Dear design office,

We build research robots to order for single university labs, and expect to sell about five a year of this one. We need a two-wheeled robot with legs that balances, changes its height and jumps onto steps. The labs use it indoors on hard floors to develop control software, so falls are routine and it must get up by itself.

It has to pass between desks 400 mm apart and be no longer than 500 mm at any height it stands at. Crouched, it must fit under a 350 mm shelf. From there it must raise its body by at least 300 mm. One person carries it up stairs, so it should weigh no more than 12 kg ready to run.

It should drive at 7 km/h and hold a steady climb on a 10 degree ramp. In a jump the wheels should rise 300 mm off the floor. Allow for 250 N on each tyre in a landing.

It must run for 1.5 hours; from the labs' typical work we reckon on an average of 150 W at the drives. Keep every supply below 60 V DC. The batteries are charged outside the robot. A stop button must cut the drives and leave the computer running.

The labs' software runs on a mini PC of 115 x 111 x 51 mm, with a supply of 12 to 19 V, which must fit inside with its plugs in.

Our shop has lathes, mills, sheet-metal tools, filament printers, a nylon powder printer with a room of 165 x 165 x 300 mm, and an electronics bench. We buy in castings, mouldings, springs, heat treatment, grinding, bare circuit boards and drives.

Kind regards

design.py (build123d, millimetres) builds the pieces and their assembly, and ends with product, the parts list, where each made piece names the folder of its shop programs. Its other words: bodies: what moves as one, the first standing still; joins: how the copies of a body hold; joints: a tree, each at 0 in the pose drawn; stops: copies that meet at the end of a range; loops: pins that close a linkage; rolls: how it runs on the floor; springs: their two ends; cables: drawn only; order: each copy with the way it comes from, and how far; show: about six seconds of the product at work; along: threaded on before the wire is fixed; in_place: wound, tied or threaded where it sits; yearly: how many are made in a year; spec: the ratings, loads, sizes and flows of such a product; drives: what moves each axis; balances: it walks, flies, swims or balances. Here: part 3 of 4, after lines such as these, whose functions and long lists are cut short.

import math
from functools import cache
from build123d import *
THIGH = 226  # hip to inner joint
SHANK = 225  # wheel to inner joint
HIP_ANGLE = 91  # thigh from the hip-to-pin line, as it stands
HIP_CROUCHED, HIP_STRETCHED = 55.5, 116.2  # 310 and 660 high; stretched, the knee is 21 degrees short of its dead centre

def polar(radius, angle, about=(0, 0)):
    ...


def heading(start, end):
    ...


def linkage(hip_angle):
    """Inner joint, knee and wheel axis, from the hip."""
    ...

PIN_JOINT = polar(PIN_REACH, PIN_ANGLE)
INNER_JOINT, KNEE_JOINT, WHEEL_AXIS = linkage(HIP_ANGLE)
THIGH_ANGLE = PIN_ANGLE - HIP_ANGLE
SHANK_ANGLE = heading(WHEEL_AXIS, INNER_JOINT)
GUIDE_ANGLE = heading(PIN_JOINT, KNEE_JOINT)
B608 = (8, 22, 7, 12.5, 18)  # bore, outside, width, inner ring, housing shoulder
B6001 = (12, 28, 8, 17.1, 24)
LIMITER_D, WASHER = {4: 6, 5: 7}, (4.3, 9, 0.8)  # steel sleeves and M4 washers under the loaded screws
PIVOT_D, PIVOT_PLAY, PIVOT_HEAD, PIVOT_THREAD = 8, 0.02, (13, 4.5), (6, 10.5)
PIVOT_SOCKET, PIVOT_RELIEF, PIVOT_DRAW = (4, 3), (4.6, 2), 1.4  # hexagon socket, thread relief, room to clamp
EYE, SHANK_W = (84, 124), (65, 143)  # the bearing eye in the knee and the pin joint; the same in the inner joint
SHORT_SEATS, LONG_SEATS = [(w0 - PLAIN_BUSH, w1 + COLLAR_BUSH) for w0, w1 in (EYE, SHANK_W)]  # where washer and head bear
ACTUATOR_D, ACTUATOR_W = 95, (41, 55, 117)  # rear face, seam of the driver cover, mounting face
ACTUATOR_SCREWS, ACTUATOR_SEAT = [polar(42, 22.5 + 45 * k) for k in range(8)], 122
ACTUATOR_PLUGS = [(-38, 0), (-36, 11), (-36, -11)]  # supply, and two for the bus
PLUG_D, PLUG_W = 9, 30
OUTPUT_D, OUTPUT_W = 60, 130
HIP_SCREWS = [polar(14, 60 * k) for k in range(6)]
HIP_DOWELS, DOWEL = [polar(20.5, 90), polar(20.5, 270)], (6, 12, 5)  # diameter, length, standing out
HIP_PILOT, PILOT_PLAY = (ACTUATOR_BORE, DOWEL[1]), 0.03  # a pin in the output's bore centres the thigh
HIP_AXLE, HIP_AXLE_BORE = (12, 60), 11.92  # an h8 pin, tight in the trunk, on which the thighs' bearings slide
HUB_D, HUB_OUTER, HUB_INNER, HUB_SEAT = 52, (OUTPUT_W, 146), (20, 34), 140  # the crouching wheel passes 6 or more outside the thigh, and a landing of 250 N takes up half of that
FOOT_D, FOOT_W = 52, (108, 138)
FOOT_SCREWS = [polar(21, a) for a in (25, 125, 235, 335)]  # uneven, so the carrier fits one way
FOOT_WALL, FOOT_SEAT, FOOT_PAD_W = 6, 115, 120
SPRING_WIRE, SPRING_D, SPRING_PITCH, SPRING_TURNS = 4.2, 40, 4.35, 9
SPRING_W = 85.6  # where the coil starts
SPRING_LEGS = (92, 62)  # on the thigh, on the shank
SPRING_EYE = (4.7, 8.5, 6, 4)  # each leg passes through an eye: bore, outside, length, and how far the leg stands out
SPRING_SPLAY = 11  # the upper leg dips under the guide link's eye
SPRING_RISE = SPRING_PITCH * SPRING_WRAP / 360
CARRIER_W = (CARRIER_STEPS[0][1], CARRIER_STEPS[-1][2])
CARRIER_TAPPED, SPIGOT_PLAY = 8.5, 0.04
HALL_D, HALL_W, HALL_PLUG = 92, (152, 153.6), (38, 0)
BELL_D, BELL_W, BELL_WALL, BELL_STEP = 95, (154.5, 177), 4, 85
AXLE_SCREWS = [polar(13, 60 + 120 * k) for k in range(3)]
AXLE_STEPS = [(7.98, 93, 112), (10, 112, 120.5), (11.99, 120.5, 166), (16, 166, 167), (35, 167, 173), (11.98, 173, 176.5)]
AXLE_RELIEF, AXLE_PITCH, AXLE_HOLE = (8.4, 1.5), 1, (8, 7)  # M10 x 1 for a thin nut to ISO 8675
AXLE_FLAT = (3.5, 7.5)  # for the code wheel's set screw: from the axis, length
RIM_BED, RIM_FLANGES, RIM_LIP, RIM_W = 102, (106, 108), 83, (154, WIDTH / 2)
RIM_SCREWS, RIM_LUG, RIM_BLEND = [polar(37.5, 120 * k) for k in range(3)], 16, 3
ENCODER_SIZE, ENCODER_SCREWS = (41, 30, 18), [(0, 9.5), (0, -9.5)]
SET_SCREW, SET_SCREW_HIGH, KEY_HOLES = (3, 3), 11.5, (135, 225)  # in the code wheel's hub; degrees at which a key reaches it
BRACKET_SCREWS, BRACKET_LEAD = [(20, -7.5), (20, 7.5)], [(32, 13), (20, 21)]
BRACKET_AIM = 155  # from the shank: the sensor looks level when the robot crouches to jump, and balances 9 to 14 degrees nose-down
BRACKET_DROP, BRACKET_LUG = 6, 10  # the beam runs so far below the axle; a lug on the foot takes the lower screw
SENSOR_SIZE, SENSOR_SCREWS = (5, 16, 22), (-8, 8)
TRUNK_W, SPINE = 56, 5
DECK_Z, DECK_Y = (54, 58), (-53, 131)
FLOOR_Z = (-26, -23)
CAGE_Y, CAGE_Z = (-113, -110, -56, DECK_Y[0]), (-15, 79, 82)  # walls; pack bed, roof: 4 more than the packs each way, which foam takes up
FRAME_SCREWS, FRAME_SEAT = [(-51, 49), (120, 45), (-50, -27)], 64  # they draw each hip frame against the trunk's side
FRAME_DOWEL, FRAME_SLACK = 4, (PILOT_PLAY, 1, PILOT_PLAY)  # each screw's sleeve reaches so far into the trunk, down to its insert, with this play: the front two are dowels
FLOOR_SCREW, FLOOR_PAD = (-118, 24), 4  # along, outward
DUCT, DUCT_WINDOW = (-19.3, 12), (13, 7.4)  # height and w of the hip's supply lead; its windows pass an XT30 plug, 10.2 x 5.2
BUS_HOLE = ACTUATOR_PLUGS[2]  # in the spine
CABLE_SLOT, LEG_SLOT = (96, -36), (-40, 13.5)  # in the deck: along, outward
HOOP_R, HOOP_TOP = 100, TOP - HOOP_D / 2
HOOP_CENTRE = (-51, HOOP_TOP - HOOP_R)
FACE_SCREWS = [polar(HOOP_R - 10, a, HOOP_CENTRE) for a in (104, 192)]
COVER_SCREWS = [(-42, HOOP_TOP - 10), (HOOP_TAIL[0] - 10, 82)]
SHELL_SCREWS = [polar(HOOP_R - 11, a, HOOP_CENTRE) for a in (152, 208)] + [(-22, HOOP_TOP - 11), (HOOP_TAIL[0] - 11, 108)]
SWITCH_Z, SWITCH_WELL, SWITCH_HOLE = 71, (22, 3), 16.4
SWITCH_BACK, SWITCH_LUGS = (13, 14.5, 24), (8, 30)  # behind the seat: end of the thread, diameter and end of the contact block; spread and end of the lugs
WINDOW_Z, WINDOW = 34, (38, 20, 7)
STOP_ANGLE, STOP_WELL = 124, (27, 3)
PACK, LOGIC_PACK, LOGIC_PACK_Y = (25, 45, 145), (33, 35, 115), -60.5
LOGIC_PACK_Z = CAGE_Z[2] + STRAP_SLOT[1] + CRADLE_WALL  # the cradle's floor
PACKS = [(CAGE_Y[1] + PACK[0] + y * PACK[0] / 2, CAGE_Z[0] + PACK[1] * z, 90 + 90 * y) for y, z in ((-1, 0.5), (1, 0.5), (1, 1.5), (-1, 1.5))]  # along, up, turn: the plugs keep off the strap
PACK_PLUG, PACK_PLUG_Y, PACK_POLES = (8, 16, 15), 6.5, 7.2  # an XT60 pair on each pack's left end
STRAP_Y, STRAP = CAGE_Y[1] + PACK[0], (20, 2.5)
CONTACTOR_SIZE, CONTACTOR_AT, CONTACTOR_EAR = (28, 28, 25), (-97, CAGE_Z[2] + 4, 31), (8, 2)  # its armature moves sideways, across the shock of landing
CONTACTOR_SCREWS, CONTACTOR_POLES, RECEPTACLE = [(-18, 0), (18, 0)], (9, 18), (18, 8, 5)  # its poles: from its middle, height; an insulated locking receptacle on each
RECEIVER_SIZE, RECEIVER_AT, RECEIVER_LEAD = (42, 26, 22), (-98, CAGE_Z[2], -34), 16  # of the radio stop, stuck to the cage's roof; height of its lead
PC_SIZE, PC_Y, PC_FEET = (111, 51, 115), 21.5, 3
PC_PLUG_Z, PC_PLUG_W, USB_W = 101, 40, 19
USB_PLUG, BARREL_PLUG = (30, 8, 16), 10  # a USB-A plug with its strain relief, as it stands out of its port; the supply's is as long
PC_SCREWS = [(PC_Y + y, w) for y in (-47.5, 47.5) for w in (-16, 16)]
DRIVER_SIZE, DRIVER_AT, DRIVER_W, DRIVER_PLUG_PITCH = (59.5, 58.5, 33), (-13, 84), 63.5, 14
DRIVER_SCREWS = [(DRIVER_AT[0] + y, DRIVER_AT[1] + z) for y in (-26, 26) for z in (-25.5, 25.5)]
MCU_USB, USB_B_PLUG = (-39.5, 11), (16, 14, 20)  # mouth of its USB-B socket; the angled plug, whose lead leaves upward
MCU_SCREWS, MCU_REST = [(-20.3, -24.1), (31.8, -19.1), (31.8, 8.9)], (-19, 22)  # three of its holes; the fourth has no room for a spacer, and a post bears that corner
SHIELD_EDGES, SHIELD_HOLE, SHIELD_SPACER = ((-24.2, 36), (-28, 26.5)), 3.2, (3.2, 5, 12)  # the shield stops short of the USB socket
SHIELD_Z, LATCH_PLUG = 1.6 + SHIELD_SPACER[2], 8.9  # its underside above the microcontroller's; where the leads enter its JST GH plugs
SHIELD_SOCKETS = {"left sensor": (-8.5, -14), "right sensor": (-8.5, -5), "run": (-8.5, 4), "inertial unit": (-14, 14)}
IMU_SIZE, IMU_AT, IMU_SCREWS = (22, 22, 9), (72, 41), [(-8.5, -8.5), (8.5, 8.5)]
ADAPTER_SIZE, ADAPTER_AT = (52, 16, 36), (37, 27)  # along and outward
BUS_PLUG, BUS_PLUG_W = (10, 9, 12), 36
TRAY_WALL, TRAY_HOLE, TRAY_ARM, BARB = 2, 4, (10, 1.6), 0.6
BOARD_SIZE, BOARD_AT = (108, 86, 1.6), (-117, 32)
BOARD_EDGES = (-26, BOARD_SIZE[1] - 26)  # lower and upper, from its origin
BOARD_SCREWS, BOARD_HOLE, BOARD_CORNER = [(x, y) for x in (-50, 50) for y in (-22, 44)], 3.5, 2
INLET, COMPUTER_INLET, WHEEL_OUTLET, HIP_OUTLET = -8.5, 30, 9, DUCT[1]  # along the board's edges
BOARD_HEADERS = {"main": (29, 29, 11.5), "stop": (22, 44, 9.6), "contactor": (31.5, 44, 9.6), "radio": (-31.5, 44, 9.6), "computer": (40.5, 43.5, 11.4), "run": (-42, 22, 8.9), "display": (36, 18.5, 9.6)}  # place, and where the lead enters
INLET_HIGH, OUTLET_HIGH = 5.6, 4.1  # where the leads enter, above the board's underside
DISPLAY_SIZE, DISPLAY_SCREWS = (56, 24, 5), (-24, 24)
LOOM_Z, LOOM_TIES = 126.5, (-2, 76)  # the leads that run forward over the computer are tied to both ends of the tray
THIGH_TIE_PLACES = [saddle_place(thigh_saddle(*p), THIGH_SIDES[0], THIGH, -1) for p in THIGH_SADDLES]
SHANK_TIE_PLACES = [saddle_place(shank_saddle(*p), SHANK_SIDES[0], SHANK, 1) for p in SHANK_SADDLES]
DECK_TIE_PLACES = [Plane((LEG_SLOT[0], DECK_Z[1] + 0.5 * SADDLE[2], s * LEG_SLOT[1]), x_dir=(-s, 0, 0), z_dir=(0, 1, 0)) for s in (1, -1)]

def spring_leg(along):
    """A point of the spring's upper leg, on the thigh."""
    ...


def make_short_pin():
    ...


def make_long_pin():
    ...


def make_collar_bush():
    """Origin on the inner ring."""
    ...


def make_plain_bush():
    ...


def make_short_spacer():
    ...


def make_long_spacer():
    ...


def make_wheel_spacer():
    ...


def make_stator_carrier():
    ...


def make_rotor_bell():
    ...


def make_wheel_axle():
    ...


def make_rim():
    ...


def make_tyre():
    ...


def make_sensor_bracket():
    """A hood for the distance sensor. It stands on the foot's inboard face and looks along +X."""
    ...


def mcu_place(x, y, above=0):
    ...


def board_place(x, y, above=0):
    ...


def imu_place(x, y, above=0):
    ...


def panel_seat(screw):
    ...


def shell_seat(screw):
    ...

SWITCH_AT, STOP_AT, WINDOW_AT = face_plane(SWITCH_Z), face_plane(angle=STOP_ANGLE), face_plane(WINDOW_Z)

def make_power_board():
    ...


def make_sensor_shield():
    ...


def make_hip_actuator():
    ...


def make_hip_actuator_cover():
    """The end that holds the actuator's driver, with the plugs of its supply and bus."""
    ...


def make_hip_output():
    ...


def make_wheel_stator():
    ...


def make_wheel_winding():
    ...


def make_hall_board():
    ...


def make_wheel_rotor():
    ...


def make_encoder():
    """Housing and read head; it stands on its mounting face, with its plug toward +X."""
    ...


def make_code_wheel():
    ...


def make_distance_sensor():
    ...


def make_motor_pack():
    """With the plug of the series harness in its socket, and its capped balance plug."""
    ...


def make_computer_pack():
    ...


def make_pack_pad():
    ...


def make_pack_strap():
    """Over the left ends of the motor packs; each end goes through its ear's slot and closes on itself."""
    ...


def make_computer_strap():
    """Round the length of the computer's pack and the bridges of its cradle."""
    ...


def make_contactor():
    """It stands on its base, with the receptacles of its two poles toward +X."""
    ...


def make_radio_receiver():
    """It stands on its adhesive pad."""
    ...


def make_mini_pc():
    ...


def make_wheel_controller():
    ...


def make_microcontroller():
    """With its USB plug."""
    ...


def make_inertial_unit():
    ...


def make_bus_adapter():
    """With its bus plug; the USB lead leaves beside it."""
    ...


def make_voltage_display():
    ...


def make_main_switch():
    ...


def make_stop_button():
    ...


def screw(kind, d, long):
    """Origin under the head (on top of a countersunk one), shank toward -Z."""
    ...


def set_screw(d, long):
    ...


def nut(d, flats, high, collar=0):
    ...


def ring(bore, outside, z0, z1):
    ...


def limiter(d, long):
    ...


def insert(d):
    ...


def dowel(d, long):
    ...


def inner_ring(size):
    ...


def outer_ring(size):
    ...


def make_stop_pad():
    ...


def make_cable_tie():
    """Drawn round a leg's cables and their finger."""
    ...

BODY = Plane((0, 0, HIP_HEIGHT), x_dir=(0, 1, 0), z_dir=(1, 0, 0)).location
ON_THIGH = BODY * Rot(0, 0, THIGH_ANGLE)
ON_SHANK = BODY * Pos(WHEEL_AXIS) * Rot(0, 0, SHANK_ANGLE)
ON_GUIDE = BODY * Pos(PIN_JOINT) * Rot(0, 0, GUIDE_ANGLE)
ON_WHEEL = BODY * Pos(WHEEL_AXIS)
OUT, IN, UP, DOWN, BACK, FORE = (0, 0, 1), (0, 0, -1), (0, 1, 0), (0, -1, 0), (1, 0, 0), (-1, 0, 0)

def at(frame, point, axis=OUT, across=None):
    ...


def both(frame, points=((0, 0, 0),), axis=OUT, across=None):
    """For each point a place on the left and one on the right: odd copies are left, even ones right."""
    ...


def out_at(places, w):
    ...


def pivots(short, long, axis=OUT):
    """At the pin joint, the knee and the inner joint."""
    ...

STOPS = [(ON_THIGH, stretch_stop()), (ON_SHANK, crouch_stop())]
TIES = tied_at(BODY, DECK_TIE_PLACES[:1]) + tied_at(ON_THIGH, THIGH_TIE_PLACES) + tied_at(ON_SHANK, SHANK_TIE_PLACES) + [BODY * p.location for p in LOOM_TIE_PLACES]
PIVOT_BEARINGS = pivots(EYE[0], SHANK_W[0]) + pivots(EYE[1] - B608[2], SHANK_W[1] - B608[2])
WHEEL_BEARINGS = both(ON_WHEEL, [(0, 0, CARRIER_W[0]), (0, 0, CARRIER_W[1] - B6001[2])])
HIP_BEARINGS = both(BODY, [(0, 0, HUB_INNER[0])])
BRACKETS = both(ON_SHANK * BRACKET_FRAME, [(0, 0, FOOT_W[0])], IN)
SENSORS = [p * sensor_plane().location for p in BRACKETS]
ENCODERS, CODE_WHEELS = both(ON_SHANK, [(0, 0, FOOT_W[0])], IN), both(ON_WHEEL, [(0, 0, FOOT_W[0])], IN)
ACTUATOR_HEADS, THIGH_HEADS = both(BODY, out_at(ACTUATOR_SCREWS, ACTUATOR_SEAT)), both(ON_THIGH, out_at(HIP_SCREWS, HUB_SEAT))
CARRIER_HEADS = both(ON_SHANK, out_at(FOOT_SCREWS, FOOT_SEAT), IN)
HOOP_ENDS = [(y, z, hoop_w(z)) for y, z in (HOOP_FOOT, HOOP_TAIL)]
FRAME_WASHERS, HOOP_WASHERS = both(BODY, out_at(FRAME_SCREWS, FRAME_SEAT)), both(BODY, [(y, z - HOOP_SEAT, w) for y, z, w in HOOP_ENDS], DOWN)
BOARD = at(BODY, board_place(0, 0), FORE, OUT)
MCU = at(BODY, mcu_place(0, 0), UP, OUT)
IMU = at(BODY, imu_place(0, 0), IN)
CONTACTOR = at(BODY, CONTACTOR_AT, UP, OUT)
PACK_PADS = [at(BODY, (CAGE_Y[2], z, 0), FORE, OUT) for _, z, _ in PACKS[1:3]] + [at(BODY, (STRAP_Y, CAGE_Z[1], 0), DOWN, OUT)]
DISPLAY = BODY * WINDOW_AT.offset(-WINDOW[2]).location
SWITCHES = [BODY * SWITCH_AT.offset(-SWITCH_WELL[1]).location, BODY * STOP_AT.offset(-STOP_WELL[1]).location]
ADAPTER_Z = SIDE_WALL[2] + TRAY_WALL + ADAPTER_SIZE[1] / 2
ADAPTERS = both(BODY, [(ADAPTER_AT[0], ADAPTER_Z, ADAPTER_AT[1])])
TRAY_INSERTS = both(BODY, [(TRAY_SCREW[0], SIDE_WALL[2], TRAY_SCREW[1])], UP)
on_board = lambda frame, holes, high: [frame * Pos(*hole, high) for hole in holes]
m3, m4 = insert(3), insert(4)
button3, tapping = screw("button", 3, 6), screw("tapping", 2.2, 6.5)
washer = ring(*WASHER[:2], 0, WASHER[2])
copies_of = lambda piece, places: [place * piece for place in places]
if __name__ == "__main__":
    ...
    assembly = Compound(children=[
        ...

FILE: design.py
        *copies_of(make_short_pin(), pivots(SHORT_SEATS[1], 0)[:4]),  # Short pivot pin
        *copies_of(make_long_pin(), pivots(0, LONG_SEATS[1])[4:]),  # Long pivot pin
        *copies_of(make_short_spacer(), pivots(EYE[0] + B608[2], 0)[:4]),  # Short spacer
        *copies_of(make_long_spacer(), pivots(0, SHANK_W[0] + B608[2])[4:]),  # Long spacer
        *copies_of(inner_ring(B608), PIVOT_BEARINGS),  # Pivot bearing inner ring
        *copies_of(outer_ring(B608), PIVOT_BEARINGS),  # Pivot bearing outer ring
        *copies_of(make_collar_bush(), pivots(EYE[1], SHANK_W[1])),  # Collar bush
        *copies_of(make_plain_bush(), pivots(EYE[0], SHANK_W[0], IN)),  # Plain bush
        *copies_of(ring(6.4, 12, 0, 1.6), pivots(SHORT_SEATS[0], LONG_SEATS[0], IN)),  # Pivot washer
        *copies_of(nut(6, 10, 5.2, 1.8), pivots(SHORT_SEATS[0] - 1.6, LONG_SEATS[0] - 1.6, IN)),  # Pivot lock nut
        *copies_of(make_hip_actuator(), both(BODY)),  # Hip actuator
        *copies_of(make_hip_actuator_cover(), both(BODY)),  # Hip actuator driver
        *copies_of(make_hip_output(), both(ON_THIGH)),  # Hip actuator output
        *copies_of(limiter(4, ACTUATOR_SEAT - ACTUATOR_W[2]), ACTUATOR_HEADS),  # Actuator screw sleeve
        *copies_of(screw("cap", 4, 12), ACTUATOR_HEADS),  # Actuator screw, thread lock
        *copies_of(limiter(5, HUB_SEAT - OUTPUT_W), THIGH_HEADS),  # Thigh screw sleeve
        *copies_of(screw("cap", 5, 20), THIGH_HEADS),  # Thigh screw, thread lock
        *copies_of(dowel(*DOWEL[:2]), both(ON_THIGH, out_at(HIP_DOWELS, OUTPUT_W + DOWEL[2] - DOWEL[1]))),  # Thigh dowel
        *copies_of(dowel(*HIP_PILOT), both(ON_THIGH, [(0, 0, OUTPUT_W + DOWEL[2] - DOWEL[1])])),  # Thigh pilot
        BODY * Pos(0, 0, -HIP_AXLE[1] / 2) * dowel(*HIP_AXLE),  # Hip axle-1
        *copies_of(inner_ring(B6001), HIP_BEARINGS),  # Hip bearing inner ring
        *copies_of(outer_ring(B6001), HIP_BEARINGS),  # Hip bearing outer ring
        *copies_of(make_stop_pad(), [p for frame, pad in STOPS for p in both(frame, [pad.origin], pad.z_dir, OUT)]),  # Stop pad
        *copies_of(make_cable_tie(), TIES),  # Cable tie
        *copies_of(make_stator_carrier(), both(ON_SHANK)),  # Stator carrier
        *copies_of(make_wheel_stator(), both(ON_SHANK)),  # Wheel motor stator
        *copies_of(make_wheel_winding(), both(ON_SHANK)),  # Wheel motor winding
        *copies_of(make_hall_board(), both(ON_SHANK)),  # Wheel motor Hall board
        *copies_of(make_wheel_rotor(), both(ON_WHEEL)),  # Wheel motor rotor
        *copies_of(make_rotor_bell(), both(ON_WHEEL)),  # Rotor bell
        *copies_of(make_wheel_axle(), both(ON_WHEEL)),  # Wheel axle
        *copies_of(inner_ring(B6001), WHEEL_BEARINGS),  # Wheel bearing inner ring
        *copies_of(outer_ring(B6001), WHEEL_BEARINGS),  # Wheel bearing outer ring
        *copies_of(make_wheel_spacer(), both(ON_WHEEL, [(0, 0, CARRIER_W[0] + B6001[2])])),  # Wheel spacer
        *copies_of(nut(10, 16, 5), both(ON_WHEEL, [(0, 0, CARRIER_W[0])], IN)),  # Axle nut, thread lock
        *copies_of(screw("sunk", 4, 10), both(ON_WHEEL, out_at(AXLE_SCREWS, BELL_W[1]))),  # Axle screw, thread lock
        *copies_of(make_rim(), both(ON_WHEEL)),  # Rim
        *copies_of(screw("sunk", 3, 8), both(ON_WHEEL, out_at(RIM_SCREWS, RIM_W[1]))),  # Rim screw, thread lock
        *copies_of(make_tyre(), both(ON_WHEEL)),  # Tyre
        *copies_of(limiter(4, FOOT_W[1] - FOOT_SEAT), CARRIER_HEADS),  # Carrier screw sleeve
        *copies_of(screw("cap", 4, 30), CARRIER_HEADS),  # Carrier screw, thread lock
        *copies_of(make_encoder(), ENCODERS),  # Wheel encoder
        *copies_of(make_code_wheel(), CODE_WHEELS),  # Encoder code wheel
        *copies_of(set_screw(*SET_SCREW), [at(p, (-AXLE_FLAT[0] - SET_SCREW[1], 0, SET_SCREW_HIGH), FORE) for p in CODE_WHEELS]),  # Code wheel set screw, thread lock
        *copies_of(insert(2.5), both(ON_SHANK, out_at(ENCODER_SCREWS, FOOT_W[0]), IN)),  # Encoder insert
        *copies_of(screw("cap", 2.5, 8), both(ON_SHANK, out_at(ENCODER_SCREWS, FOOT_W[0] - 3), IN)),  # Encoder screw, thread lock
        *copies_of(make_sensor_bracket(), BRACKETS),  # Sensor bracket
        *copies_of(m3, [p * Pos(screw) for screw in BRACKET_SCREWS for p in BRACKETS]),  # Bracket insert
        *copies_of(screw("button", 3, 8), [p * Pos(*screw, 3) for screw in BRACKET_SCREWS for p in BRACKETS]),  # Bracket screw, thread lock
        *copies_of(make_distance_sensor(), SENSORS),  # Distance sensor
        *copies_of(tapping, [p * Pos(w, 0, 1.6) for w in SENSOR_SCREWS for p in SENSORS]),  # Sensor screw
        *copies_of(m4, both(BODY, out_at(FRAME_SCREWS, TRUNK_W - FRAME_DOWEL))),  # Frame insert
        *copies_of(limiter(4, FRAME_SEAT - TRUNK_W + FRAME_DOWEL), FRAME_WASHERS),  # Frame sleeve
        *copies_of(washer, FRAME_WASHERS),  # Frame washer
        *copies_of(screw("cap", 4, 20), [p * Pos(0, 0, WASHER[2]) for p in FRAME_WASHERS]),  # Frame screw, thread lock
        *copies_of(m4, both(BODY, [(FLOOR_SCREW[0], FLOOR_Z[0], FLOOR_SCREW[1])], DOWN)),  # Floor insert
        *copies_of(screw("button", 4, 12), both(BODY, [(FLOOR_SCREW[0], FLOOR_Z[0] - FLOOR_PAD, FLOOR_SCREW[1])], DOWN)),  # Floor screw, thread lock
        *copies_of(m4, both(BODY, HOOP_ENDS, DOWN)),  # Hoop insert
        *copies_of(washer, HOOP_WASHERS),  # Hoop washer
        *copies_of(screw("cap", 4, 16), [p * Pos(0, 0, WASHER[2]) for p in HOOP_WASHERS]),  # Hoop screw, thread lock
        *copies_of(m3, both(BODY, out_at(FACE_SCREWS + COVER_SCREWS, panel_seat))),  # Panel insert
        *copies_of(screw("button", 3, 8), both(BODY, out_at(FACE_SCREWS + COVER_SCREWS, lambda p: panel_seat(p) + 4))),  # Panel screw
        *copies_of(m3, both(BODY, out_at(SHELL_SCREWS, shell_seat))),  # Shell insert
        *copies_of(screw("button", 3, 8), both(BODY, out_at(SHELL_SCREWS, lambda p: shell_seat(p) + 3))),  # Shell screw
        *copies_of(make_motor_pack(), [BODY * Pos(y, z) * Rot(0, 0, turn) for y, z, turn in PACKS]),  # Motor battery
        BODY * Pos(LOGIC_PACK_Y, LOGIC_PACK_Z + LOGIC_PACK[1] / 2) * make_computer_pack(),  # Computer battery-1
        *copies_of(make_pack_pad(), PACK_PADS),  # Battery pad
        BODY * make_pack_strap(),  # Battery strap-1
        BODY * make_computer_strap(),  # Computer battery strap-1
        CONTACTOR * make_contactor(),  # Contactor-1
        at(BODY, RECEIVER_AT, UP, OUT) * make_radio_receiver(),  # Radio receiver-1
        *copies_of(m3, on_board(CONTACTOR, CONTACTOR_SCREWS, 0)),  # Contactor insert
        *copies_of(button3, on_board(CONTACTOR, CONTACTOR_SCREWS, CONTACTOR_EAR[1])),  # Contactor screw, thread lock
        BODY * make_mini_pc(),  # Mini PC-1
        *copies_of(screw("button", 3, 12), [at(BODY, (y, DECK_Z[0], w), DOWN) for y, w in PC_SCREWS]),  # PC screw, thread lock
        *copies_of(make_wheel_controller(), both(BODY, [(*DRIVER_AT, DRIVER_W)])),  # Wheel controller
        *copies_of(m3, both(BODY, out_at(DRIVER_SCREWS, DRIVER_W))),  # Controller insert
        *copies_of(button3, both(BODY, out_at(DRIVER_SCREWS, DRIVER_W + 1.6))),  # Controller screw, thread lock
        BOARD * make_power_board(),  # Power board-1
        MCU * make_microcontroller(),  # Microcontroller board-1
        *copies_of(m3, on_board(BOARD, BOARD_SCREWS, 0) + on_board(MCU, MCU_SCREWS, 0)),  # Board insert
        *copies_of(button3, on_board(BOARD, BOARD_SCREWS, BOARD_SIZE[2])),  # Board screw, thread lock
        MCU * Pos(0, 0, SHIELD_Z) * make_sensor_shield(),  # Sensor shield-1
        *copies_of(ring(*SHIELD_SPACER[:2], -SHIELD_SPACER[2], 0), on_board(MCU, MCU_SCREWS, SHIELD_Z)),  # Shield spacer
        *copies_of(screw("button", 3, 20), on_board(MCU, MCU_SCREWS, SHIELD_Z + BOARD_SIZE[2])),  # Shield screw, thread lock
        IMU * make_inertial_unit(),  # Inertial unit-1
        *copies_of(insert(2), on_board(IMU, IMU_SCREWS, 0)),  # Inertial unit insert
        *copies_of(screw("cap", 2, 6), on_board(IMU, IMU_SCREWS, 2)),  # Inertial unit screw, thread lock
        *copies_of(make_bus_adapter(), ADAPTERS),  # CAN adapter
        *copies_of(m3, TRAY_INSERTS),  # Tray insert
        *copies_of(button3, [p * Pos(0, 0, TRAY_WALL) for p in TRAY_INSERTS]),  # Tray screw, thread lock
        DISPLAY * make_voltage_display(),  # Voltage display-1
        *copies_of(tapping, [DISPLAY * Pos(x, 0, -1.6) * Rot(180, 0, 0) for x in DISPLAY_SCREWS]),  # Display screw
        SWITCHES[0] * make_main_switch(),  # Main switch-1
        SWITCHES[1] * make_stop_button(),  # Stop button-1
        *copies_of(nut(16, 19, 3), [p * Pos(0, 0, -5.5) for p in SWITCHES]),  # Switch nut
    ])


# ================================================================ cables
def world(frame, point):
    return [round(v, 2) for v in (frame * Pos(*point)).position]


def cable(d, finish, *stretches, side=1):
    """Each stretch is a body, its frame and its points; a point may be followed by the cable's direction there."""
    marks = [(body, frame, p) for body, frame, points in stretches for p in points]
    spots = [Vector(world(frame, (p[0], p[1], side * p[2]))) for _, frame, p in marks]
    through = []
    for k, (body, frame, p) in enumerate(marks):
        if len(p) > 3:
            way = Vector(world(frame, (p[3][0], p[3][1], side * p[3][2]))) - Vector(world(frame, (0, 0, 0)))
        else:
            way = sum(((b - a).normalized() for a, b in zip(spots[max(k - 1, 0):k + 1], spots[max(k, 1):k + 2])), Vector())
        through.append([body, list(spots[k]), [round(v, 3) for v in way.normalized()]])
    return {"d": d, "finish": finish, "through": through}


def ways_of(corners):
    return [(Vector(b) - Vector(a)).normalized() for a, b in zip(corners, corners[1:])]


def bent(d, *corners):
    """The points of a cable that runs straight between corners, and bends round each at three diameters."""
    ways = ways_of(corners)
    points = [(*corners[0], tuple(ways[0]))]
    for corner, before, after in zip(corners[1:], ways, ways[1:]):
        reach = d * max(1, BEND * math.tan(math.radians(before.get_angle(after) / 2)))
        points += [(*(Vector(corner) - before * reach), tuple(before)), (*(Vector(corner) + after * reach), tuple(after))]
    points.append((*corners[-1], tuple(ways[-1])))
    return [p for p, after in zip(points, points[1:]) if math.dist(p[:3], after[:3]) > 0.5] + points[-1:]


def lead(d, finish, *corners, side=1):
    return cable(d, finish, ("body", BODY, bent(d, *corners)), side=side)


def pair(d, across, *corners, side=1):
    """A red and a black wire side by side; across points from the black to the red where they start."""
    ways, wires = ways_of(corners), []
    for finish, k in (("red silicone", 1), ("black silicone", -1)):
        shift = Vector(across) * k * (d / 2 + 0.1)
        moved = [tuple(Vector(corners[0]) + shift)]
        for corner, before, after in zip(corners[1:], ways, ways[1:] + ways[-1:]):
            shift -= before * (shift.dot(before + after) / before.dot(before + after))
            moved.append(tuple(Vector(corner) + shift))
        wires.append(lead(d, finish, *moved, side=side))
    return wires


def pack_pole(k, up, out=0):
    """The upper or the lower wire of a pack's plug, or so far out from it."""
    y, z, turn = PACKS[k]
    return polar(-PACK_PLUG_Y, turn, (y, z))[0], z + up * PACK_POLES / 2, PACK[2] / 2 + PACK_PLUG[2] + out


def pack_link(start, end):
    return lead(POWER_D, "red silicone", pack_pole(*start), pack_pole(*start, 12), pack_pole(*end, 12), pack_pole(*end))


def contactor_pole(way, out=0):
    (y, z, w), (pole, high) = CONTACTOR_AT, CONTACTOR_POLES
    return y + way * pole, z + high, w + CONTACTOR_SIZE[0] / 2 + RECEPTACLE[0] + out


def inlet(way, w):
    """The last two corners of a wire into the motor packs' inlet."""
    return [board_place(x, INLET + way * PACK_POLES / 2, INLET_HIGH) for x in (w, BOARD_SIZE[0] / 2 - 8)]

def header(name, above):
    """The last two corners of a lead into a header on the power board."""
    x, y, high = BOARD_HEADERS[name]
    return board_place(x, y, high + above), board_place(x, y, high)


def behind_face(w, *angles):
    """Corners in the lane between the face and what stands on the cage and the power board."""
    return [(*polar(HOOP_R - 6, angle, HOOP_CENTRE), w) for angle in angles]


def driver_plug(y, z, out=0):
    """On the wheel controller's edge, or so far out from it: y and z from -1 to 1 name the plug."""
    place = [k * (size / 2 + out if abs(k) == 1 else 2 * DRIVER_PLUG_PITCH) for k, size in zip((y, z), DRIVER_SIZE)]
    return DRIVER_AT[0] + place[0], DRIVER_AT[1] + place[1], DRIVER_W + 6.5


def shield_plug(name, along=0, above=0):
    x, y = SHIELD_SOCKETS[name]
    return mcu_place(x + along, y, SHIELD_Z + LATCH_PLUG + above)


def loom(name, w, up):
    """The corners of a lead from its socket on the shield up into the loom, where it lies so far beside and above the middle."""
    start = shield_plug(name, w)
    return start, (start[0], LOOM_Z + up, w), (LOOM_TIES[0] - 8, LOOM_Z + up, w)


def leg_cable(name, side, d, beside, inboard, start, *ends):
    """From its corners in the body down in front of the computer, in a loop over the hip's axle, and along the leg; it lies so far beside and inboard of the bundle's middle.
    The three share a spiral wrap from the deck's tie to the thigh's. That loop is 238 long, and the stretched leg needs 220 of it; crouched, it arches up under the deck."""
    def laid(*points):
        for *place, way in points:
            across = Vector(-way[1], way[0], 0).normalized()
            yield *(Vector(place) + across * beside - Vector(way).normalized().cross(across) * inboard), way

    tied = lambda places, way: [(*p.origin, tuple(p.z_dir * way)) for p in places[::way]]
    w = LEG_SLOT[1]
    body = bent(d, *start, (DROP_Y, CAGE_Z[2] - 1, start[-1][2]))
    body += laid(*tied(DECK_TIE_PLACES[:1], -1), (-29, 30, w, (1, -1, 0)), (2, 21, w, (1, 0.05, 0)))
    thigh = laid((40, 45, w + 3, (1, 0.2, 0.08)), (88, 20, 22, (1, -1.15, 0.15)), *tied(THIGH_TIE_PLACES, 1), (THIGH - 53, 10, 34, (1, 0.2, 0)))
    shank = laid((SHANK - 1, -7, 38, (-0.3, -0.95, 0)), (SHANK - 20.5, -23, 48, (-1, -0.15, 1)), (SHANK - 36, -15, 73, (-0.45, 0.15, 0.9)), *tied(SHANK_TIE_PLACES, -1))
    return cable(d, "black rubber", ("body", BODY, body), (f"{name} thigh", ON_THIGH, thigh), (f"{name} shank", ON_SHANK, [*shank, *ends]), side=side)


def side_cables(name, side):
    aimed = lambda along, high: (*polar(along, BRACKET_AIM, polar(BRACKET_DROP, BRACKET_AIM + 90)), FOOT_W[0] - high)
    plug, w, hall = ENCODER_SIZE[0] - ENCODER_SIZE[1] / 2 + 5, FOOT_W[0] - 8, HALL_W[0] - 6
    y, (duct, lane), supply = BOARD_AT[0] - OUTLET_HIGH, DUCT, ACTUATOR_PLUGS[0]
    outlet, feed = board_place(BOARD_SIZE[0] / 2, WHEEL_OUTLET, OUTLET_HIGH), driver_plug(-1, 0)
    over = lambda along, high, w: [driver_plug(along, 1), driver_plug(along, 1, high), (DROP_Y, driver_plug(along, 1, high)[1], w)]
    sensor = [(y, z, side * w) for y, z, w in loom(f"{name} sensor", 2.6 * side, -2)]
    return [
        *pair(FEED_D, (0, 0, -side), board_place(HIP_OUTLET, BOARD_EDGES[0], OUTLET_HIGH), (y, duct, lane), (supply[0] - 10, duct, lane), (*supply, lane), (*supply, PLUG_W), side=side),
        *pair(FEED_D, (0, -side, 0), outlet, (*outlet[:2], FEED_W), (y, feed[1], FEED_W), (feed[0] - 26, feed[1], FEED_W), (feed[0] - 9, *feed[1:]), feed, side=side),
        leg_cable(name, side, 6, 0, -2, over(-0.5, 18.5, LEG_SLOT[1] + 3.5), (56, -9, 110, (-0.55, 0.05, 0.85)), (HALL_PLUG[0], -2.5, hall, OUT)),
        leg_cable(name, side, 4, 0, 3, over(0, 24.5, LEG_SLOT[1] - 5), (56, -4, w - 4.5, (-1, 0.1, 0.3)), (plug, -1, w, FORE)),
        leg_cable(name, side, 3, 3.3, 1.6, [*sensor, (DROP_Y, sensor[-1][1], LEG_SLOT[1] - 1.2)],
                  (60, -9.5, w - 8.5, (-1, 0.1, -0.1)), (38, -3, w - 10, (-1, 0.1, -0.2)), (*aimed(6, 24), (*polar(1, BRACKET_AIM), 0.1)), *[(*aimed(*place), (*polar(3, BRACKET_AIM), 2)) for place in BRACKET_LEAD[::-1]]),
        cable(2.4, "black rubber", (f"{name} shank", ON_SHANK, bent(2.4, (plug, 4.5, w), (plug + 8, 4.5, w), (HALL_PLUG[0] + 1, 4.5, hall - 10), (HALL_PLUG[0] + 1, 4.5, hall))), side=side),
        lead(3.5, "black rubber", (PC_BACK, PC_PLUG_Z, USB_W), (PC_BACK + 12, PC_PLUG_Z, USB_W), (PC_BACK + 12, ADAPTER_Z, USB_W), (ADAPTER_BACK, ADAPTER_Z, USB_W), side=side),
    ]


def switch_lugs(plane, out, forward):
    """The first two corners of a lead that leaves a switch's lugs to the left."""
    (spread, tip), end = SWITCH_LUGS, SWITCH_BACK[2]
    return [tuple(plane.from_local_coords((x, (spread - 2.8) / 2, z - (end + tip) / 2 + 1))) for x, z in ((spread / 2, 0), (out, forward))]


BEND, POWER_D, FEED_D = 3.05, 3.6, 3  # in diameters; 12 and 16 AWG
PC_BACK, ADAPTER_BACK = PC_Y + PC_SIZE[0] / 2 + USB_PLUG[0], ADAPTER_AT[0] + ADAPTER_SIZE[0] / 2
BUS_BACK, BUS_IN, BUS_W = ADAPTER_BACK + BUS_PLUG[0], ACTUATOR_PLUGS[1], -PLUG_W - 3.5
USB_B = mcu_place(MCU_USB[0] - USB_B_PLUG[0] / 2, MCU_USB[1] + 1, USB_B_PLUG[2])
DROP_Y, FEED_W = PC_Y - PC_SIZE[0] / 2 - 3.5, 81  # between the computer and the cradle; past the packs' ends
MAIN_AT, KNOB_AT = SWITCH_AT.offset(-SWITCH_WELL[1]), STOP_AT.offset(-STOP_WELL[1])
LOGIC_LEAD = (LOGIC_PACK_Y - STRAP[0] / 2 - 2.5, LOGIC_PACK_Z + 7)
COIL_LEAD = (CONTACTOR_AT[0] - CONTACTOR_SIZE[1] / 2, CONTACTOR_AT[1] + CONTACTOR_POLES[1], BOARD_HEADERS["contactor"][0])
RADIO_LEAD = (RECEIVER_AT[0] - RECEIVER_SIZE[1] / 2, RECEIVER_AT[1] + RECEIVER_LEAD, BOARD_HEADERS["radio"][0])
IMU_LEAD, IMU_PLUG = imu_place(IMU_SIZE[0] / 2, 0, 4), shield_plug("inertial unit", above=8)
CABLES = [
    # The four motor packs in series, through the contactor to the power board's inlet.
    lead(POWER_D, "black silicone", pack_pole(0, 1), pack_pole(0, 1, 11), *inlet(1, pack_pole(0, 1, 11)[2])),
    pack_link((0, -1), (1, -1)), pack_link((1, 1), (2, -1)), pack_link((2, 1), (3, 1)),
    lead(POWER_D, "red silicone", pack_pole(3, -1), pack_pole(3, -1, 18), contactor_pole(1, 28), contactor_pole(1)),
    lead(POWER_D, "red silicone", contactor_pole(-1), contactor_pole(-1, 25), (-114.5, 68, 90), (-114.5, 20, 88), *inlet(-1, 60)),
    lead(2, "black rubber", COIL_LEAD, (COIL_LEAD[0] - 10, *COIL_LEAD[1:]), *behind_face(COIL_LEAD[2], 152), *header("contactor", 11)),
    lead(2.4, "black rubber", RADIO_LEAD, (RADIO_LEAD[0] - 10, *RADIO_LEAD[1:]), *behind_face(RADIO_LEAD[2], 152), *header("radio", 11)),
    *side_cables("left", 1), *side_cables("right", -1),
    # Computer: from its pack to the power board, and from there along the loom to its plug; USB to the microcontroller.
    *pair(2.4, UP, (*LOGIC_LEAD, LOGIC_PACK[2] / 2), (*LOGIC_LEAD, 72), (BOARD_AT[0] - OUTLET_HIGH, LOGIC_LEAD[1], 72), *[board_place(x, COMPUTER_INLET, OUTLET_HIGH) for x in (74, BOARD_SIZE[0] / 2 - 6)]),
    *pair(2.4, OUT, (PC_BACK, PC_PLUG_Z, PC_PLUG_W), (PC_BACK + 9, PC_PLUG_Z, PC_PLUG_W), (PC_BACK + 9, LOOM_Z + 2, PC_PLUG_W), (LOOM_TIES[1] + 10, LOOM_Z + 2, 1.8), (DROP_Y, LOOM_Z + 2, 1.8),
          *behind_face(BOARD_HEADERS["computer"][0], 116, 132, 148), *header("computer", 11)),
    lead(3.5, "black rubber", (PC_BACK, PC_PLUG_Z, -PC_PLUG_W), (USB_B[0], PC_PLUG_Z, -PC_PLUG_W), USB_B),
    # Bus of the hips, into an angled plug; bus of the wheels.
    lead(3, "grey rubber", (BUS_BACK, ADAPTER_Z, -BUS_PLUG_W), (BUS_BACK + 10, ADAPTER_Z, -BUS_PLUG_W), (BUS_BACK + 10, 118, -55), (0, 118, -53), (DROP_Y, 118, BUS_W),
         (DROP_Y, BUS_IN[1] + PLUG_D / 2, BUS_W)),
    lead(3, "grey rubber", (*BUS_HOLE, -PLUG_W), (*BUS_HOLE, PLUG_W)),
    lead(3, "grey rubber", (BUS_BACK, ADAPTER_Z, BUS_PLUG_W), (BUS_BACK + 10, ADAPTER_Z, BUS_PLUG_W), (BUS_BACK + 10, 112, 66), driver_plug(1, 0.5, 25), driver_plug(1, 0.5)),
    lead(3, "grey rubber", driver_plug(0.5, 1), driver_plug(0.5, 1, 22), *[(y, z, -w) for y, z, w in (driver_plug(0.5, 1, 22), driver_plug(0.5, 1))]),
    # Inertial unit; run and arm signals and both packs' voltages.
    lead(2.4, "grey rubber", IMU_LEAD, (CABLE_SLOT[0], *IMU_LEAD[1:]), (CABLE_SLOT[0], IMU_LEAD[1], CABLE_SLOT[1] + 3), (CABLE_SLOT[0], IMU_PLUG[1], CABLE_SLOT[1] + 3), IMU_PLUG, shield_plug("inertial unit")),
    lead(3, "grey rubber", *loom("run", -2.4, 2)[:2], (DROP_Y, LOOM_Z + 2, -2.4), *behind_face(BOARD_HEADERS["run"][0], 116, 132, 148, 164), *header("run", 16)),
    # Face: main switch, stop button, display.
    lead(3, "black rubber", *switch_lugs(MAIN_AT, 15, 3), (-142, 82, 18), *header("main", 17.5)),
    lead(2.4, "black rubber", *switch_lugs(KNOB_AT, 13, 3), (-118, 104, 12), *behind_face(BOARD_HEADERS["stop"][0], 152), *header("stop", 11)),
    lead(2, "black rubber", *[tuple(WINDOW_AT.from_local_coords((x, 5, -WINDOW[2] - 3.4))) for x in (17, 33)], *header("display", 8)),
]

# ================================================================ product
SIDES = (("left", 0), ("right", 1))
CROUCH, STRETCH = round(HIP_ANGLE - HIP_CROUCHED, 1), round(HIP_ANGLE - HIP_STRETCHED, 1)


def each(piece, count):
    return [f"{piece}-{k + 1}" for k in range(count)]


def of_side(piece, side, count=1, first=0):
    """That side's copies of a piece that both sides have."""
    return [f"{piece}-{2 * k + side + 1}" for k in range(first, first + count)]


def put(copies, way, travel, frame=BODY, side=0):
    """A step of the assembly; the way it comes from is given in a side-view frame."""
    come = Vector(world(frame, (way[0], way[1], way[2] * (1 - 2 * side)))) - Vector(world(frame, (0, 0, 0)))
    return {"put": [copies] if isinstance(copies, str) else copies, "from": [round(v, 3) for v in come.normalized()], "travel": travel}


def leg_bodies(name, s):
    own = lambda *pieces: [c for p in pieces for c in (of_side(p, s) if isinstance(p, str) else of_side(p[0], s, *p[1:]))]
    pivot = lambda k: own(("Collar bush", 1, k), ("Plain bush", 1, k), ("Pivot washer", 1, k), ("Pivot lock nut", 1, k), ("Pivot bearing inner ring", 1, k), ("Pivot bearing inner ring", 1, k + 3))
    rings = lambda k: own(("Pivot bearing outer ring", 1, k), ("Pivot bearing outer ring", 1, k + 3))
    hand = name.capitalize()
    return {
        f"{name} thigh": [f"{hand} thigh-1", f"{hand} knee spring-1", *pivot(2),
                          *own("Hip actuator output", ("Thigh screw sleeve", 6), ("Thigh screw, thread lock", 6), ("Thigh dowel", 2), "Thigh pilot", "Hip bearing outer ring", "Long pivot pin", "Long spacer",
                               "Spring sleeve", "Stop pad", ("Cable tie", 1, 1))],
        f"{name} shank": [f"{hand} shank-1", *pivot(1), *rings(2),
                          *own(("Short pivot pin", 1, 1), ("Short spacer", 1, 1), "Stator carrier", "Wheel motor stator", "Wheel motor winding", "Wheel motor Hall board",
                               ("Wheel bearing outer ring", 2), ("Carrier screw sleeve", 4), ("Carrier screw, thread lock", 4), "Wheel encoder", ("Encoder insert", 2), ("Encoder screw, thread lock", 2), "Sensor bracket",
                               ("Bracket insert", 2), ("Bracket screw, thread lock", 2), "Distance sensor", ("Sensor screw", 2), ("Stop pad", 1, 1), ("Cable tie", 2, 2))],
        f"{name} guide link": [*pivot(0), *rings(1), *own("Guide link", "Short pivot pin", "Short spacer")],
        f"{name} wheel": own("Wheel motor rotor", "Rotor bell", "Wheel axle", ("Wheel bearing inner ring", 2), "Wheel spacer", "Axle nut, thread lock", ("Axle screw, thread lock", 3), "Rim",
                             ("Rim screw, thread lock", 3), "Tyre", "Encoder code wheel", "Code wheel set screw, thread lock"),
    }


def leg_joints(name, s):
    axis = lambda point, w: {"type": "hinge", "at": world(BODY, (*point, w * (1 - 2 * s))), "axis": [1, 0, 0]}
    middle = sum(EYE) / 2
    shank_turn = lambda hip: heading(*linkage(hip)[:2]) - SHANK_ANGLE + hip - HIP_ANGLE
    guide_turn = lambda hip: heading(PIN_JOINT, linkage(hip)[1]) - GUIDE_ANGLE
    ends = lambda turn: sorted(round(turn(hip), 1) for hip in (HIP_CROUCHED, HIP_STRETCHED))
    return [
        {"name": f"{name} hip", "on": "body", "moves": f"{name} thigh", **axis((0, 0), OUTPUT_W), "range": [STRETCH, CROUCH]},
        {"name": f"{name} inner joint", "on": f"{name} thigh", "moves": f"{name} shank", **axis(INNER_JOINT, middle), "range": ends(shank_turn)},
        {"name": f"{name} pin joint", "on": "body", "moves": f"{name} guide link", **axis(PIN_JOINT, middle), "range": ends(guide_turn)},
        {"name": f"{name} wheel", "on": f"{name} shank", "moves": f"{name} wheel", **axis(WHEEL_AXIS, sum(CARRIER_W) / 2)},
    ]


def leg_joins(name, s):
    hand, one = name.capitalize(), lambda piece, k=0: of_side(piece, s, 1, k)[0]
    bushes = lambda k: [one("Collar bush", k), one("Plain bush", k)]
    pressed = {  # the knurled inserts are melted in with a hot tip
        f"{hand} hip frame-1": [one("Pivot bearing outer ring", 0), one("Pivot bearing outer ring", 3), *of_side("Actuator screw sleeve", s, 8), *of_side("Controller insert", s, 4),
                                *of_side("Frame sleeve", s, 3), one("Tray insert")],
        one("Guide link"): [one("Pivot bearing outer ring", 1), one("Pivot bearing outer ring", 4), *bushes(0)],
        f"{hand} shank-1": [one("Pivot bearing outer ring", 2), one("Pivot bearing outer ring", 5), *of_side("Encoder insert", s, 2), *of_side("Bracket insert", s, 2),
                            *of_side("Carrier screw sleeve", s, 4), *bushes(1)],
        f"{hand} thigh-1": [one("Hip bearing outer ring"), *of_side("Thigh screw sleeve", s, 6), *bushes(2)],
        one("Hip actuator output"): [*of_side("Thigh dowel", s, 2), one("Thigh pilot")],
        one("Stator carrier"): of_side("Wheel bearing outer ring", s, 2),
        one("Rim"): [one("Tyre")],  # stretched over the flange and seated between both
        f"{hand} hoop-1": [*of_side("Hoop insert", s, 2), *of_side("Shell insert", s, 4)],
        "Face panel-1": of_side("Panel insert", s, 2),
        "Top cover-1": of_side("Panel insert", s, 2, 2),
        "Trunk frame-1": [*of_side("Frame insert", s, 3), one("Floor insert")],
    }
    return [*[[copy, seat, "press"] for seat, copies in pressed.items() for copy in copies],
            [one("Wheel motor stator"), one("Stator carrier"), "glue"], [one("Wheel motor rotor"), one("Rotor bell"), "glue"],
            [one("Stop pad"), f"{hand} thigh-1", "glue"], [one("Stop pad", 1), f"{hand} shank-1", "glue"],
            *[[one("Cable tie", k), seat, "tie"] for k, seat in enumerate(["Trunk frame-1", f"{hand} thigh-1", *2 * [f"{hand} shank-1"]])],
            [one("CAN adapter"), "Adapter tray-1", "snap"]]


def leg_order(name, s):
    """The groups of one side: the leg, built up on its hip frame, and the hoop."""
    # The links are pinned with the leg stretched, where the spring is wound only 12 degrees; the steps are given as it stands
    hand = name.capitalize()
    step = lambda piece, way, travel, count=1, first=0, frame=BODY: put(of_side(piece, s, count, first), way, travel, frame, s)
    whole = lambda copies, way, travel, frame=BODY: put(copies, way, travel, frame, s)
    bearing = lambda kind, k, way: whole(of_side(f"{kind} bearing inner ring", s, 1, k) + of_side(f"{kind} bearing outer ring", s, 1, k), way, 12)
    first = lambda copy: {"put": [copy]}
    one = lambda piece: of_side(piece, s)[0]
    collar = lambda k: step("Collar bush", IN, 12, 1, k)  # drawn into its cheek from inside the fork
    pin = lambda piece, copy, k: [step("Plain bush", IN, 22, 1, k), step(piece, OUT, 125, 1, copy), step("Pivot washer", IN, 15, 1, k), step("Pivot lock nut", IN, 15, 1, k)]
    eye = lambda k: [bearing("Pivot", k + 3, OUT), step("Short spacer", IN, 40, 1, k), bearing("Pivot", k, IN)]  # first the bearing that stops on its shoulder
    pad = lambda k: step("Stop pad", tuple(STOPS[k][1].z_dir), 10, 1, k, STOPS[k][0])
    move = lambda frame_angle, travel: [0, *polar(travel, frame_angle)]
    threaded = SPRING_EYE[2] + SPRING_EYE[3] + 1  # a spring's leg is pushed so far through its eye
    shift = Vector((DOWEL[2] + 0.3) * (1 - 2 * s), 0, 0)
    return [
        {"group": f"{name} rotor", "steps": [
            first(one("Rotor bell")), step("Wheel axle", IN, 30), step("Axle screw, thread lock", OUT, 12, 3), step("Wheel motor rotor", IN, 90),
            step("Rim", OUT, 30), step("Rim screw, thread lock", OUT, 10, 3), step("Tyre", IN, 35)]},
        {"group": f"{name} wheel unit", "steps": [
            first(one("Stator carrier")), bearing("Wheel", 1, OUT), step("Wheel spacer", IN, 45), bearing("Wheel", 0, IN),
            whole([one("Wheel motor stator"), one("Wheel motor winding"), one("Wheel motor Hall board")], OUT, 25),
            whole(f"@{name} rotor", OUT, 80), step("Axle nut, thread lock", IN, 30)]},
        {"group": f"{name} spring", "steps": [first(f"{hand} knee spring-1"), step("Spring sleeve", OUT, 55)]},
        {"group": f"{name} lower leg", "steps": [
            first(f"{hand} shank-1"), collar(1), step("Encoder insert", IN, 8, 2), step("Bracket insert", IN, 8, 2), step("Carrier screw sleeve", OUT, 25, 4), pad(1), bearing("Pivot", 5, OUT),
            {"put": [f"@{name} spring"], "path": [move(SHANK_ANGLE, threaded), move(SHANK_ANGLE + 90, 70)]}, step("Long spacer", IN, 75), bearing("Pivot", 2, IN),
            whole(f"@{name} wheel unit", OUT, 45), step("Carrier screw, thread lock", IN, 25, 4),
            whole([one("Wheel encoder"), one("Encoder code wheel")], IN, 35), step("Encoder screw, thread lock", IN, 25, 2), step("Code wheel set screw, thread lock", FORE, 15),
            step("Sensor bracket", IN, 30), step("Bracket screw, thread lock", IN, 30, 2),
            step("Distance sensor", (*polar(1, BRACKET_AIM), 0), 10, frame=ON_SHANK), step("Sensor screw", (*polar(1, BRACKET_AIM), 0), 14, 2, frame=ON_SHANK)]},
        {"group": f"{name} thigh", "steps": [first(f"{hand} thigh-1"), collar(2), step("Thigh screw sleeve", OUT, 18, 6), bearing("Hip", 0, IN), pad(0)]},
        {"group": f"{name} guide link", "steps": [first(one("Guide link")), collar(0), *eye(1)]},
        {"group": f"{name} leg", "steps": [
            first(f"{hand} hip frame-1"), step("Actuator screw sleeve", OUT, 12, 8), step("Frame sleeve", IN, 15, 3), step("Controller insert", OUT, 8, 4), step("Tray insert", UP, 8), *eye(0),
            whole([one("Hip actuator"), one("Hip actuator driver"), one("Hip actuator output")], IN, 140), step("Actuator screw, thread lock", OUT, 15, 8),
            step("Thigh dowel", OUT, 12, 2), step("Thigh pilot", OUT, 12),
            {"put": [f"@{name} thigh"], "path": [list(shift), move(THIGH_ANGLE, 130)]}, step("Thigh screw, thread lock", OUT, 28, 6),
            {"put": [f"@{name} lower leg"], "path": [move(THIGH_ANGLE + SPRING_SPLAY, threaded), move(THIGH_ANGLE - 90, 120)]}, *pin("Long pivot pin", 0, 2),
            whole(f"@{name} guide link", UP, 50, ON_GUIDE), *pin("Short pivot pin", 0, 0), *pin("Short pivot pin", 1, 1)]},
        {"group": f"{name} hoop", "steps": [first(f"{hand} hoop-1"), step("Hoop insert", DOWN, 10, 2), step("Shell insert", OUT, 8, 4)]},
    ]


def on_both(piece, way, travel, count=1, first=0):
    return [put(of_side(piece, s, count, first), way, travel, side=s) for _, s in SIDES]


def sintered(folder, finish):
    return {"folder": folder, "material": "PA12", "finish": finish}


def machined(folder, material, finish, *threads):
    return {"folder": folder, "material": material, "finish": finish, **({"threads": list(threads)} if threads else {})}


def unit(name, finish, material, grams, *threads):
    return {"bought": name, "finish": finish, "material": material, "grams": grams, **({"threads": list(threads)} if threads else {})}


def thread(d, pitch, start, end, male=False):
    return {"male": male, "d": d, "pitch": pitch, "from": list(start), "to": list(end)}


def pin_thread(seats):
    end = seats[0] - seats[1] + PIVOT_DRAW
    return thread(PIVOT_THREAD[0], 1, (0, 0, end - PIVOT_RELIEF[1]), (0, 0, end - PIVOT_THREAD[1]), True)


GREY, RED = "#484949 plastic", "#b80606 plastic"
ALUMINIUM, STEEL, BUSH_STEEL = "aluminium 6061-T6", "alloy steel 42CrMo4", "free-cutting steel 11SMnPb30"
ACTUATOR = "series-elastic actuator ANYdrive, 48 V, 40 N m peak, brushless motor, 50:1 strain wave gear, absolute encoders, CAN driver"
WHEEL_MOTOR = "frameless brushless motor EC 90 flat, 48 V, 3.5 N m peak: wound stator, Hall sensor board, outer rotor"
ENCODER = "optical kit encoder AEDL-5810, 5000 lines, 8 mm shaft"
SWITCH_THREAD = thread(16, 1, (0, 0, 0), (0, 0, -SWITCH_BACK[0]), True)
STANDARD = {
    "BEARING 608": ["Pivot bearing inner ring", "Pivot bearing outer ring"],
    "BEARING 6001": ["Hip bearing inner ring", "Hip bearing outer ring", "Wheel bearing inner ring", "Wheel bearing outer ring"],
    "ISO7089 M4": ["Frame washer", "Hoop washer"], "ISO7089 M6": ["Pivot washer"], "ISO7040 M6": ["Pivot lock nut"], "ISO4035 M10x1": ["Axle nut, thread lock"], "ISO4026 M3x3": ["Code wheel set screw, thread lock"],
    "ISO2338 6x12": ["Thigh dowel"], "ISO2338 8x12": ["Thigh pilot"], "ISO2338 12x60": ["Hip axle"],
    "ISO4762 M5x20": ["Thigh screw, thread lock"], "ISO4762 M4x12": ["Actuator screw, thread lock"], "ISO4762 M4x16": ["Hoop screw, thread lock"], "ISO4762 M4x20": ["Frame screw, thread lock"],
    "ISO4762 M4x30": ["Carrier screw, thread lock"],
    "ISO4762 M2.5x8": ["Encoder screw, thread lock"], "ISO4762 M2x6": ["Inertial unit screw, thread lock"], "ISO10642 M4x10": ["Axle screw, thread lock"], "ISO10642 M3x8": ["Rim screw, thread lock"],
    "ISO7380 M4x12": ["Floor screw, thread lock"], "ISO7380 M3x6": ["Controller screw, thread lock", "Board screw, thread lock", "Tray screw, thread lock", "Contactor screw, thread lock"],
    "ISO7380 M3x12": ["PC screw, thread lock"], "ISO7380 M3x20": ["Shield screw, thread lock"],
    "ISO7380 M3x8": ["Bracket screw, thread lock", "Panel screw", "Shell screw"], "TAPPING 2.2x6.5": ["Sensor screw", "Display screw"],
    "INSERT M4x8": ["Frame insert", "Floor insert", "Hoop insert"], "INSERT M2.5x4": ["Encoder insert"], "INSERT M2x4": ["Inertial unit insert"],
    "INSERT M3x5": ["Bracket insert", "Panel insert", "Shell insert", "Controller insert", "Board insert", "Tray insert", "Contactor insert"],
}
SCREW_FINISH = {"ISO10642 M4x10": "stainless steel", "ISO10642 M3x8": "stainless steel", "ISO4762 M5x20": "blackened steel"}
hips = lambda angle: {"left hip": angle, "right hip": angle}
outward = lambda plane: tuple(plane.z_dir)

product = {
    "name": "Two-wheeled jumping legged robot",
    "yearly": 5,
    "balances": True,
    "pieces": {
        "Trunk frame": sintered("trunk_frame", GREY),
        "Face panel": sintered("face_panel", "#565556 plastic"),
        "Top cover": sintered("top_cover", "#565556 plastic"),
        "Adapter tray": sintered("adapter_tray", GREY),
        **{f"{name.capitalize()} {piece}": sintered(f"{piece.replace(' ', '_')}_{name}", finish)
           for name, _ in SIDES for piece, finish in (("hip frame", GREY), ("hoop", GREY), ("side shell", GREY), ("thigh", GREY), ("shank", RED))},
        **{f"{name.capitalize()} knee spring": machined(f"spring_{name}", "spring steel", "#6f6f68 paint") for name, _ in SIDES},
        "Guide link": sintered("guide_link", RED),
        "Rim": sintered("rim", RED),
        "Sensor bracket": sintered("sensor_bracket", RED),
        "Spring sleeve": machined("spring_sleeve", "acetal (POM)", "black plastic"),
        "Short pivot pin": machined("short_pin", STEEL, "blackened steel", pin_thread(SHORT_SEATS)),
        "Long pivot pin": machined("long_pin", STEEL, "blackened steel", pin_thread(LONG_SEATS)),
        "Collar bush": machined("collar_bush", BUSH_STEEL, "blackened steel"),
        "Plain bush": machined("plain_bush", BUSH_STEEL, "blackened steel"),
        "Short spacer": machined("short_spacer", ALUMINIUM, "aluminium"),
        "Long spacer": machined("long_spacer", ALUMINIUM, "aluminium"),
        "Wheel spacer": machined("wheel_spacer", ALUMINIUM, "aluminium"),
        "Stator carrier": machined("stator_carrier", ALUMINIUM, "aluminium", *[thread(4, 0.7, (*p, FOOT_W[1]), (*p, FOOT_W[1] + CARRIER_TAPPED)) for p in FOOT_SCREWS]),
        "Rotor bell": machined("rotor_bell", ALUMINIUM, "aluminium", *[thread(3, 0.5, (*p, BELL_W[1]), (*p, BELL_W[1] - BELL_WALL)) for p in RIM_SCREWS]),
        "Wheel axle": machined("wheel_axle", STEEL, "blackened steel", *[thread(4, 0.7, (*p, AXLE_STEPS[4][2]), (*p, AXLE_STEPS[4][1])) for p in AXLE_SCREWS],
                               thread(10, AXLE_PITCH, (0, 0, AXLE_STEPS[1][1]), (0, 0, AXLE_STEPS[1][2] - AXLE_RELIEF[1]), True)),
        "Power board": {"folder": "power_board", "material": "FR4", "finish": "black"},
        "Sensor shield": {"folder": "sensor_shield", "material": "FR4", "finish": "black"},
        "Hip actuator": unit(ACTUATOR, "aluminium", "aluminium", 740, *[thread(4, 0.7, (*p, ACTUATOR_W[2]), (*p, ACTUATOR_W[2] - 10)) for p in ACTUATOR_SCREWS]),
        "Hip actuator driver": unit(ACTUATOR, "#1560e0 paint", "aluminium", 110),
        "Hip actuator output": unit(ACTUATOR, "aluminium", "aluminium", 150, *[thread(5, 0.8, (*p, OUTPUT_W), (*p, OUTPUT_W - 12)) for p in HIP_SCREWS]),
        "Wheel motor stator": unit(WHEEL_MOTOR, "steel", "steel", 165),
        "Wheel motor winding": unit(WHEEL_MOTOR, "copper", "copper", 130),
        "Wheel motor Hall board": unit(WHEEL_MOTOR, "#14e014 plastic", "FR4", 20),
        "Wheel motor rotor": unit(WHEEL_MOTOR, "steel", "steel", 145),
        "Wheel encoder": unit(ENCODER, "#505050 plastic", "plastic", 20),
        "Encoder code wheel": unit(ENCODER, "aluminium", "aluminium", 4, thread(3, 0.5, (-7, 0, SET_SCREW_HIGH), (-4, 0, SET_SCREW_HIGH))),
        "Tyre": unit("tyre 156 x 26, foam-filled rubber", "#4c4d4d rubber", "rubber", 170),
        "Distance sensor": unit("time-of-flight distance sensor, 5 V, I2C", "black plastic", "plastic", 3),
        "Motor battery": unit("lithium polymer battery 3S 11.1 V 5 Ah with protection and thermistor", "#1d3c9c plastic", "plastic", 370),
        "Computer battery": unit("lithium polymer battery 4S 14.8 V 2.6 Ah with protection, fuse and thermistor", "#282828 plastic", "plastic", 295),
        "Battery strap": unit("hook-and-loop strap 20 x 250", "black fabric", "fabric", 5),
        "Computer battery strap": unit("hook-and-loop strap 20 x 400", "black fabric", "fabric", 8),
        "Battery pad": unit("self-adhesive soft foam strip 30 x 6, 40 long", "black foam", "foam", 0.4),
        "Contactor": unit("DC power relay with blow-out magnet, normally open, 60 V 40 A, coil 12 V 1.6 W", "black plastic", "plastic", 45),
        "Radio receiver": unit("radio stop with hand-held transmitter: receiver 12 to 19 V 0.05 A, two contacts that open on the button and when the signal is lost, adhesive pad", "black plastic", "plastic", 30),
        "Shield spacer": unit("round spacer for M3, 5 x 12", "aluminium", "aluminium", 0.4),
        "Actuator screw sleeve": unit("split compression limiter for M4, 6 x 5", "zinc steel", "steel", 0.5),
        "Carrier screw sleeve": unit("split compression limiter for M4, 6 x 23", "zinc steel", "steel", 2.2),
        "Thigh screw sleeve": unit("split compression limiter for M5, 7 x 10", "zinc steel", "steel", 1.2),
        "Frame sleeve": unit("ground hollow dowel for M4, 6 m6 x 12", "steel", "steel", 1.2),
        "Stop pad": unit("polyurethane bumper 20 x 20 x 8, 90 Shore A", "#8a1410 rubber", "rubber", 4),
        "Cable tie": unit("cable tie 3.6 x 100", "black plastic", "nylon", 0.4),
        "Mini PC": unit("mini PC NUC, 12 to 19 V 22 W, with fan and wireless link", "#3a3c40 plastic", "plastic", 600,
                        *[thread(3, 0.5, (y, DECK_Z[1] + PC_FEET, w), (y, DECK_Z[1] + PC_FEET + 6, w)) for y, w in PC_SCREWS]),
        "Wheel controller": unit("motor controller EPOS4 Compact 50 V 8 A, 30 A peak, CAN", "#1f6b35 plastic", "FR4", 86),
        "Microcontroller board": unit("microcontroller board Arduino Uno, 5 V", "#12708c plastic", "FR4", 25),
        "Inertial unit": unit("inertial measurement unit ADIS16460, six axes, SPI", "aluminium", "aluminium", 15),
        "CAN adapter": unit("USB-to-CAN adapter with 120 ohm termination", "#8a8d90 plastic", "plastic", 30),
        "Voltage display": unit("two-channel voltage display module, 5 to 60 V", "#a8a8a4 plastic", "plastic", 12),
        "Main switch": unit("latching push switch 16 mm, two poles, 60 V 3 A, 30 deep with its lugs", "#a9b6d4 plastic", "stainless steel", 18, SWITCH_THREAD),
        "Stop button": unit("latching stop button 16 mm, two normally closed contacts, 60 V 1 A, 30 deep with its lugs", "#b4b8c4 plastic", "stainless steel", 24, SWITCH_THREAD),
        "Switch nut": unit("panel nut M16 x 1, 19 across flats", "steel", "steel", 3, thread(16, 1, (0, 0, 0), (0, 0, 3))),
        **{piece: {"bought": size, **({"finish": SCREW_FINISH[size]} if size in SCREW_FINISH else {})} for size, pieces in STANDARD.items() for piece in pieces},
    },
    "bodies": {"body": ["Trunk frame-1"], **leg_bodies(*SIDES[0]), **leg_bodies(*SIDES[1])},
    "joints": [joint for side in SIDES for joint in leg_joints(*side)],
    "loops": [{"between": [f"{name} shank", f"{name} guide link"], "at": world(BODY, (*KNEE_JOINT, sum(EYE) / 2 * (1 - 2 * s))), "axis": [1, 0, 0]} for name, s in SIDES],
    "drives": [drive for name, s in SIDES for drive in (
        {"joint": f"{name} hip", "by": of_side("Hip actuator", s) + of_side("Hip actuator output", s), "rated": 15, "peak": 40, "speed": 690},
        {"joint": f"{name} wheel", "by": of_side("Wheel motor stator", s) + of_side("Wheel motor rotor", s), "rated": 1, "peak": 3.5, "speed": 1640})],
    "stops": [stop for name, s in SIDES for stop in (
        {"joint": f"{name} hip", "at": STRETCH, "between": of_side("Stop pad", s) + of_side("Guide link", s)},
        {"joint": f"{name} hip", "at": CROUCH, "between": [*of_side("Stop pad", s, 1, 1), f"{name.capitalize()} hip frame-1"]})],
    "rolls": {"along": [0, -1, 0], "wheels": [[f"{name} wheel", f"Tyre-{s + 1}"] for name, s in SIDES]},
    "springs": [{"copy": f"{name.capitalize()} knee spring-1",
                 "from": [f"{name} thigh", world(ON_THIGH, (*spring_leg(SPRING_LEGS[0])[:2], SPRING_W * (1 - 2 * s)))],
                 "to": [f"{name} shank", world(ON_SHANK, (SHANK - SPRING_LEGS[1], -SPRING_D / 2, (SPRING_W + SPRING_RISE) * (1 - 2 * s)))]} for name, s in SIDES],
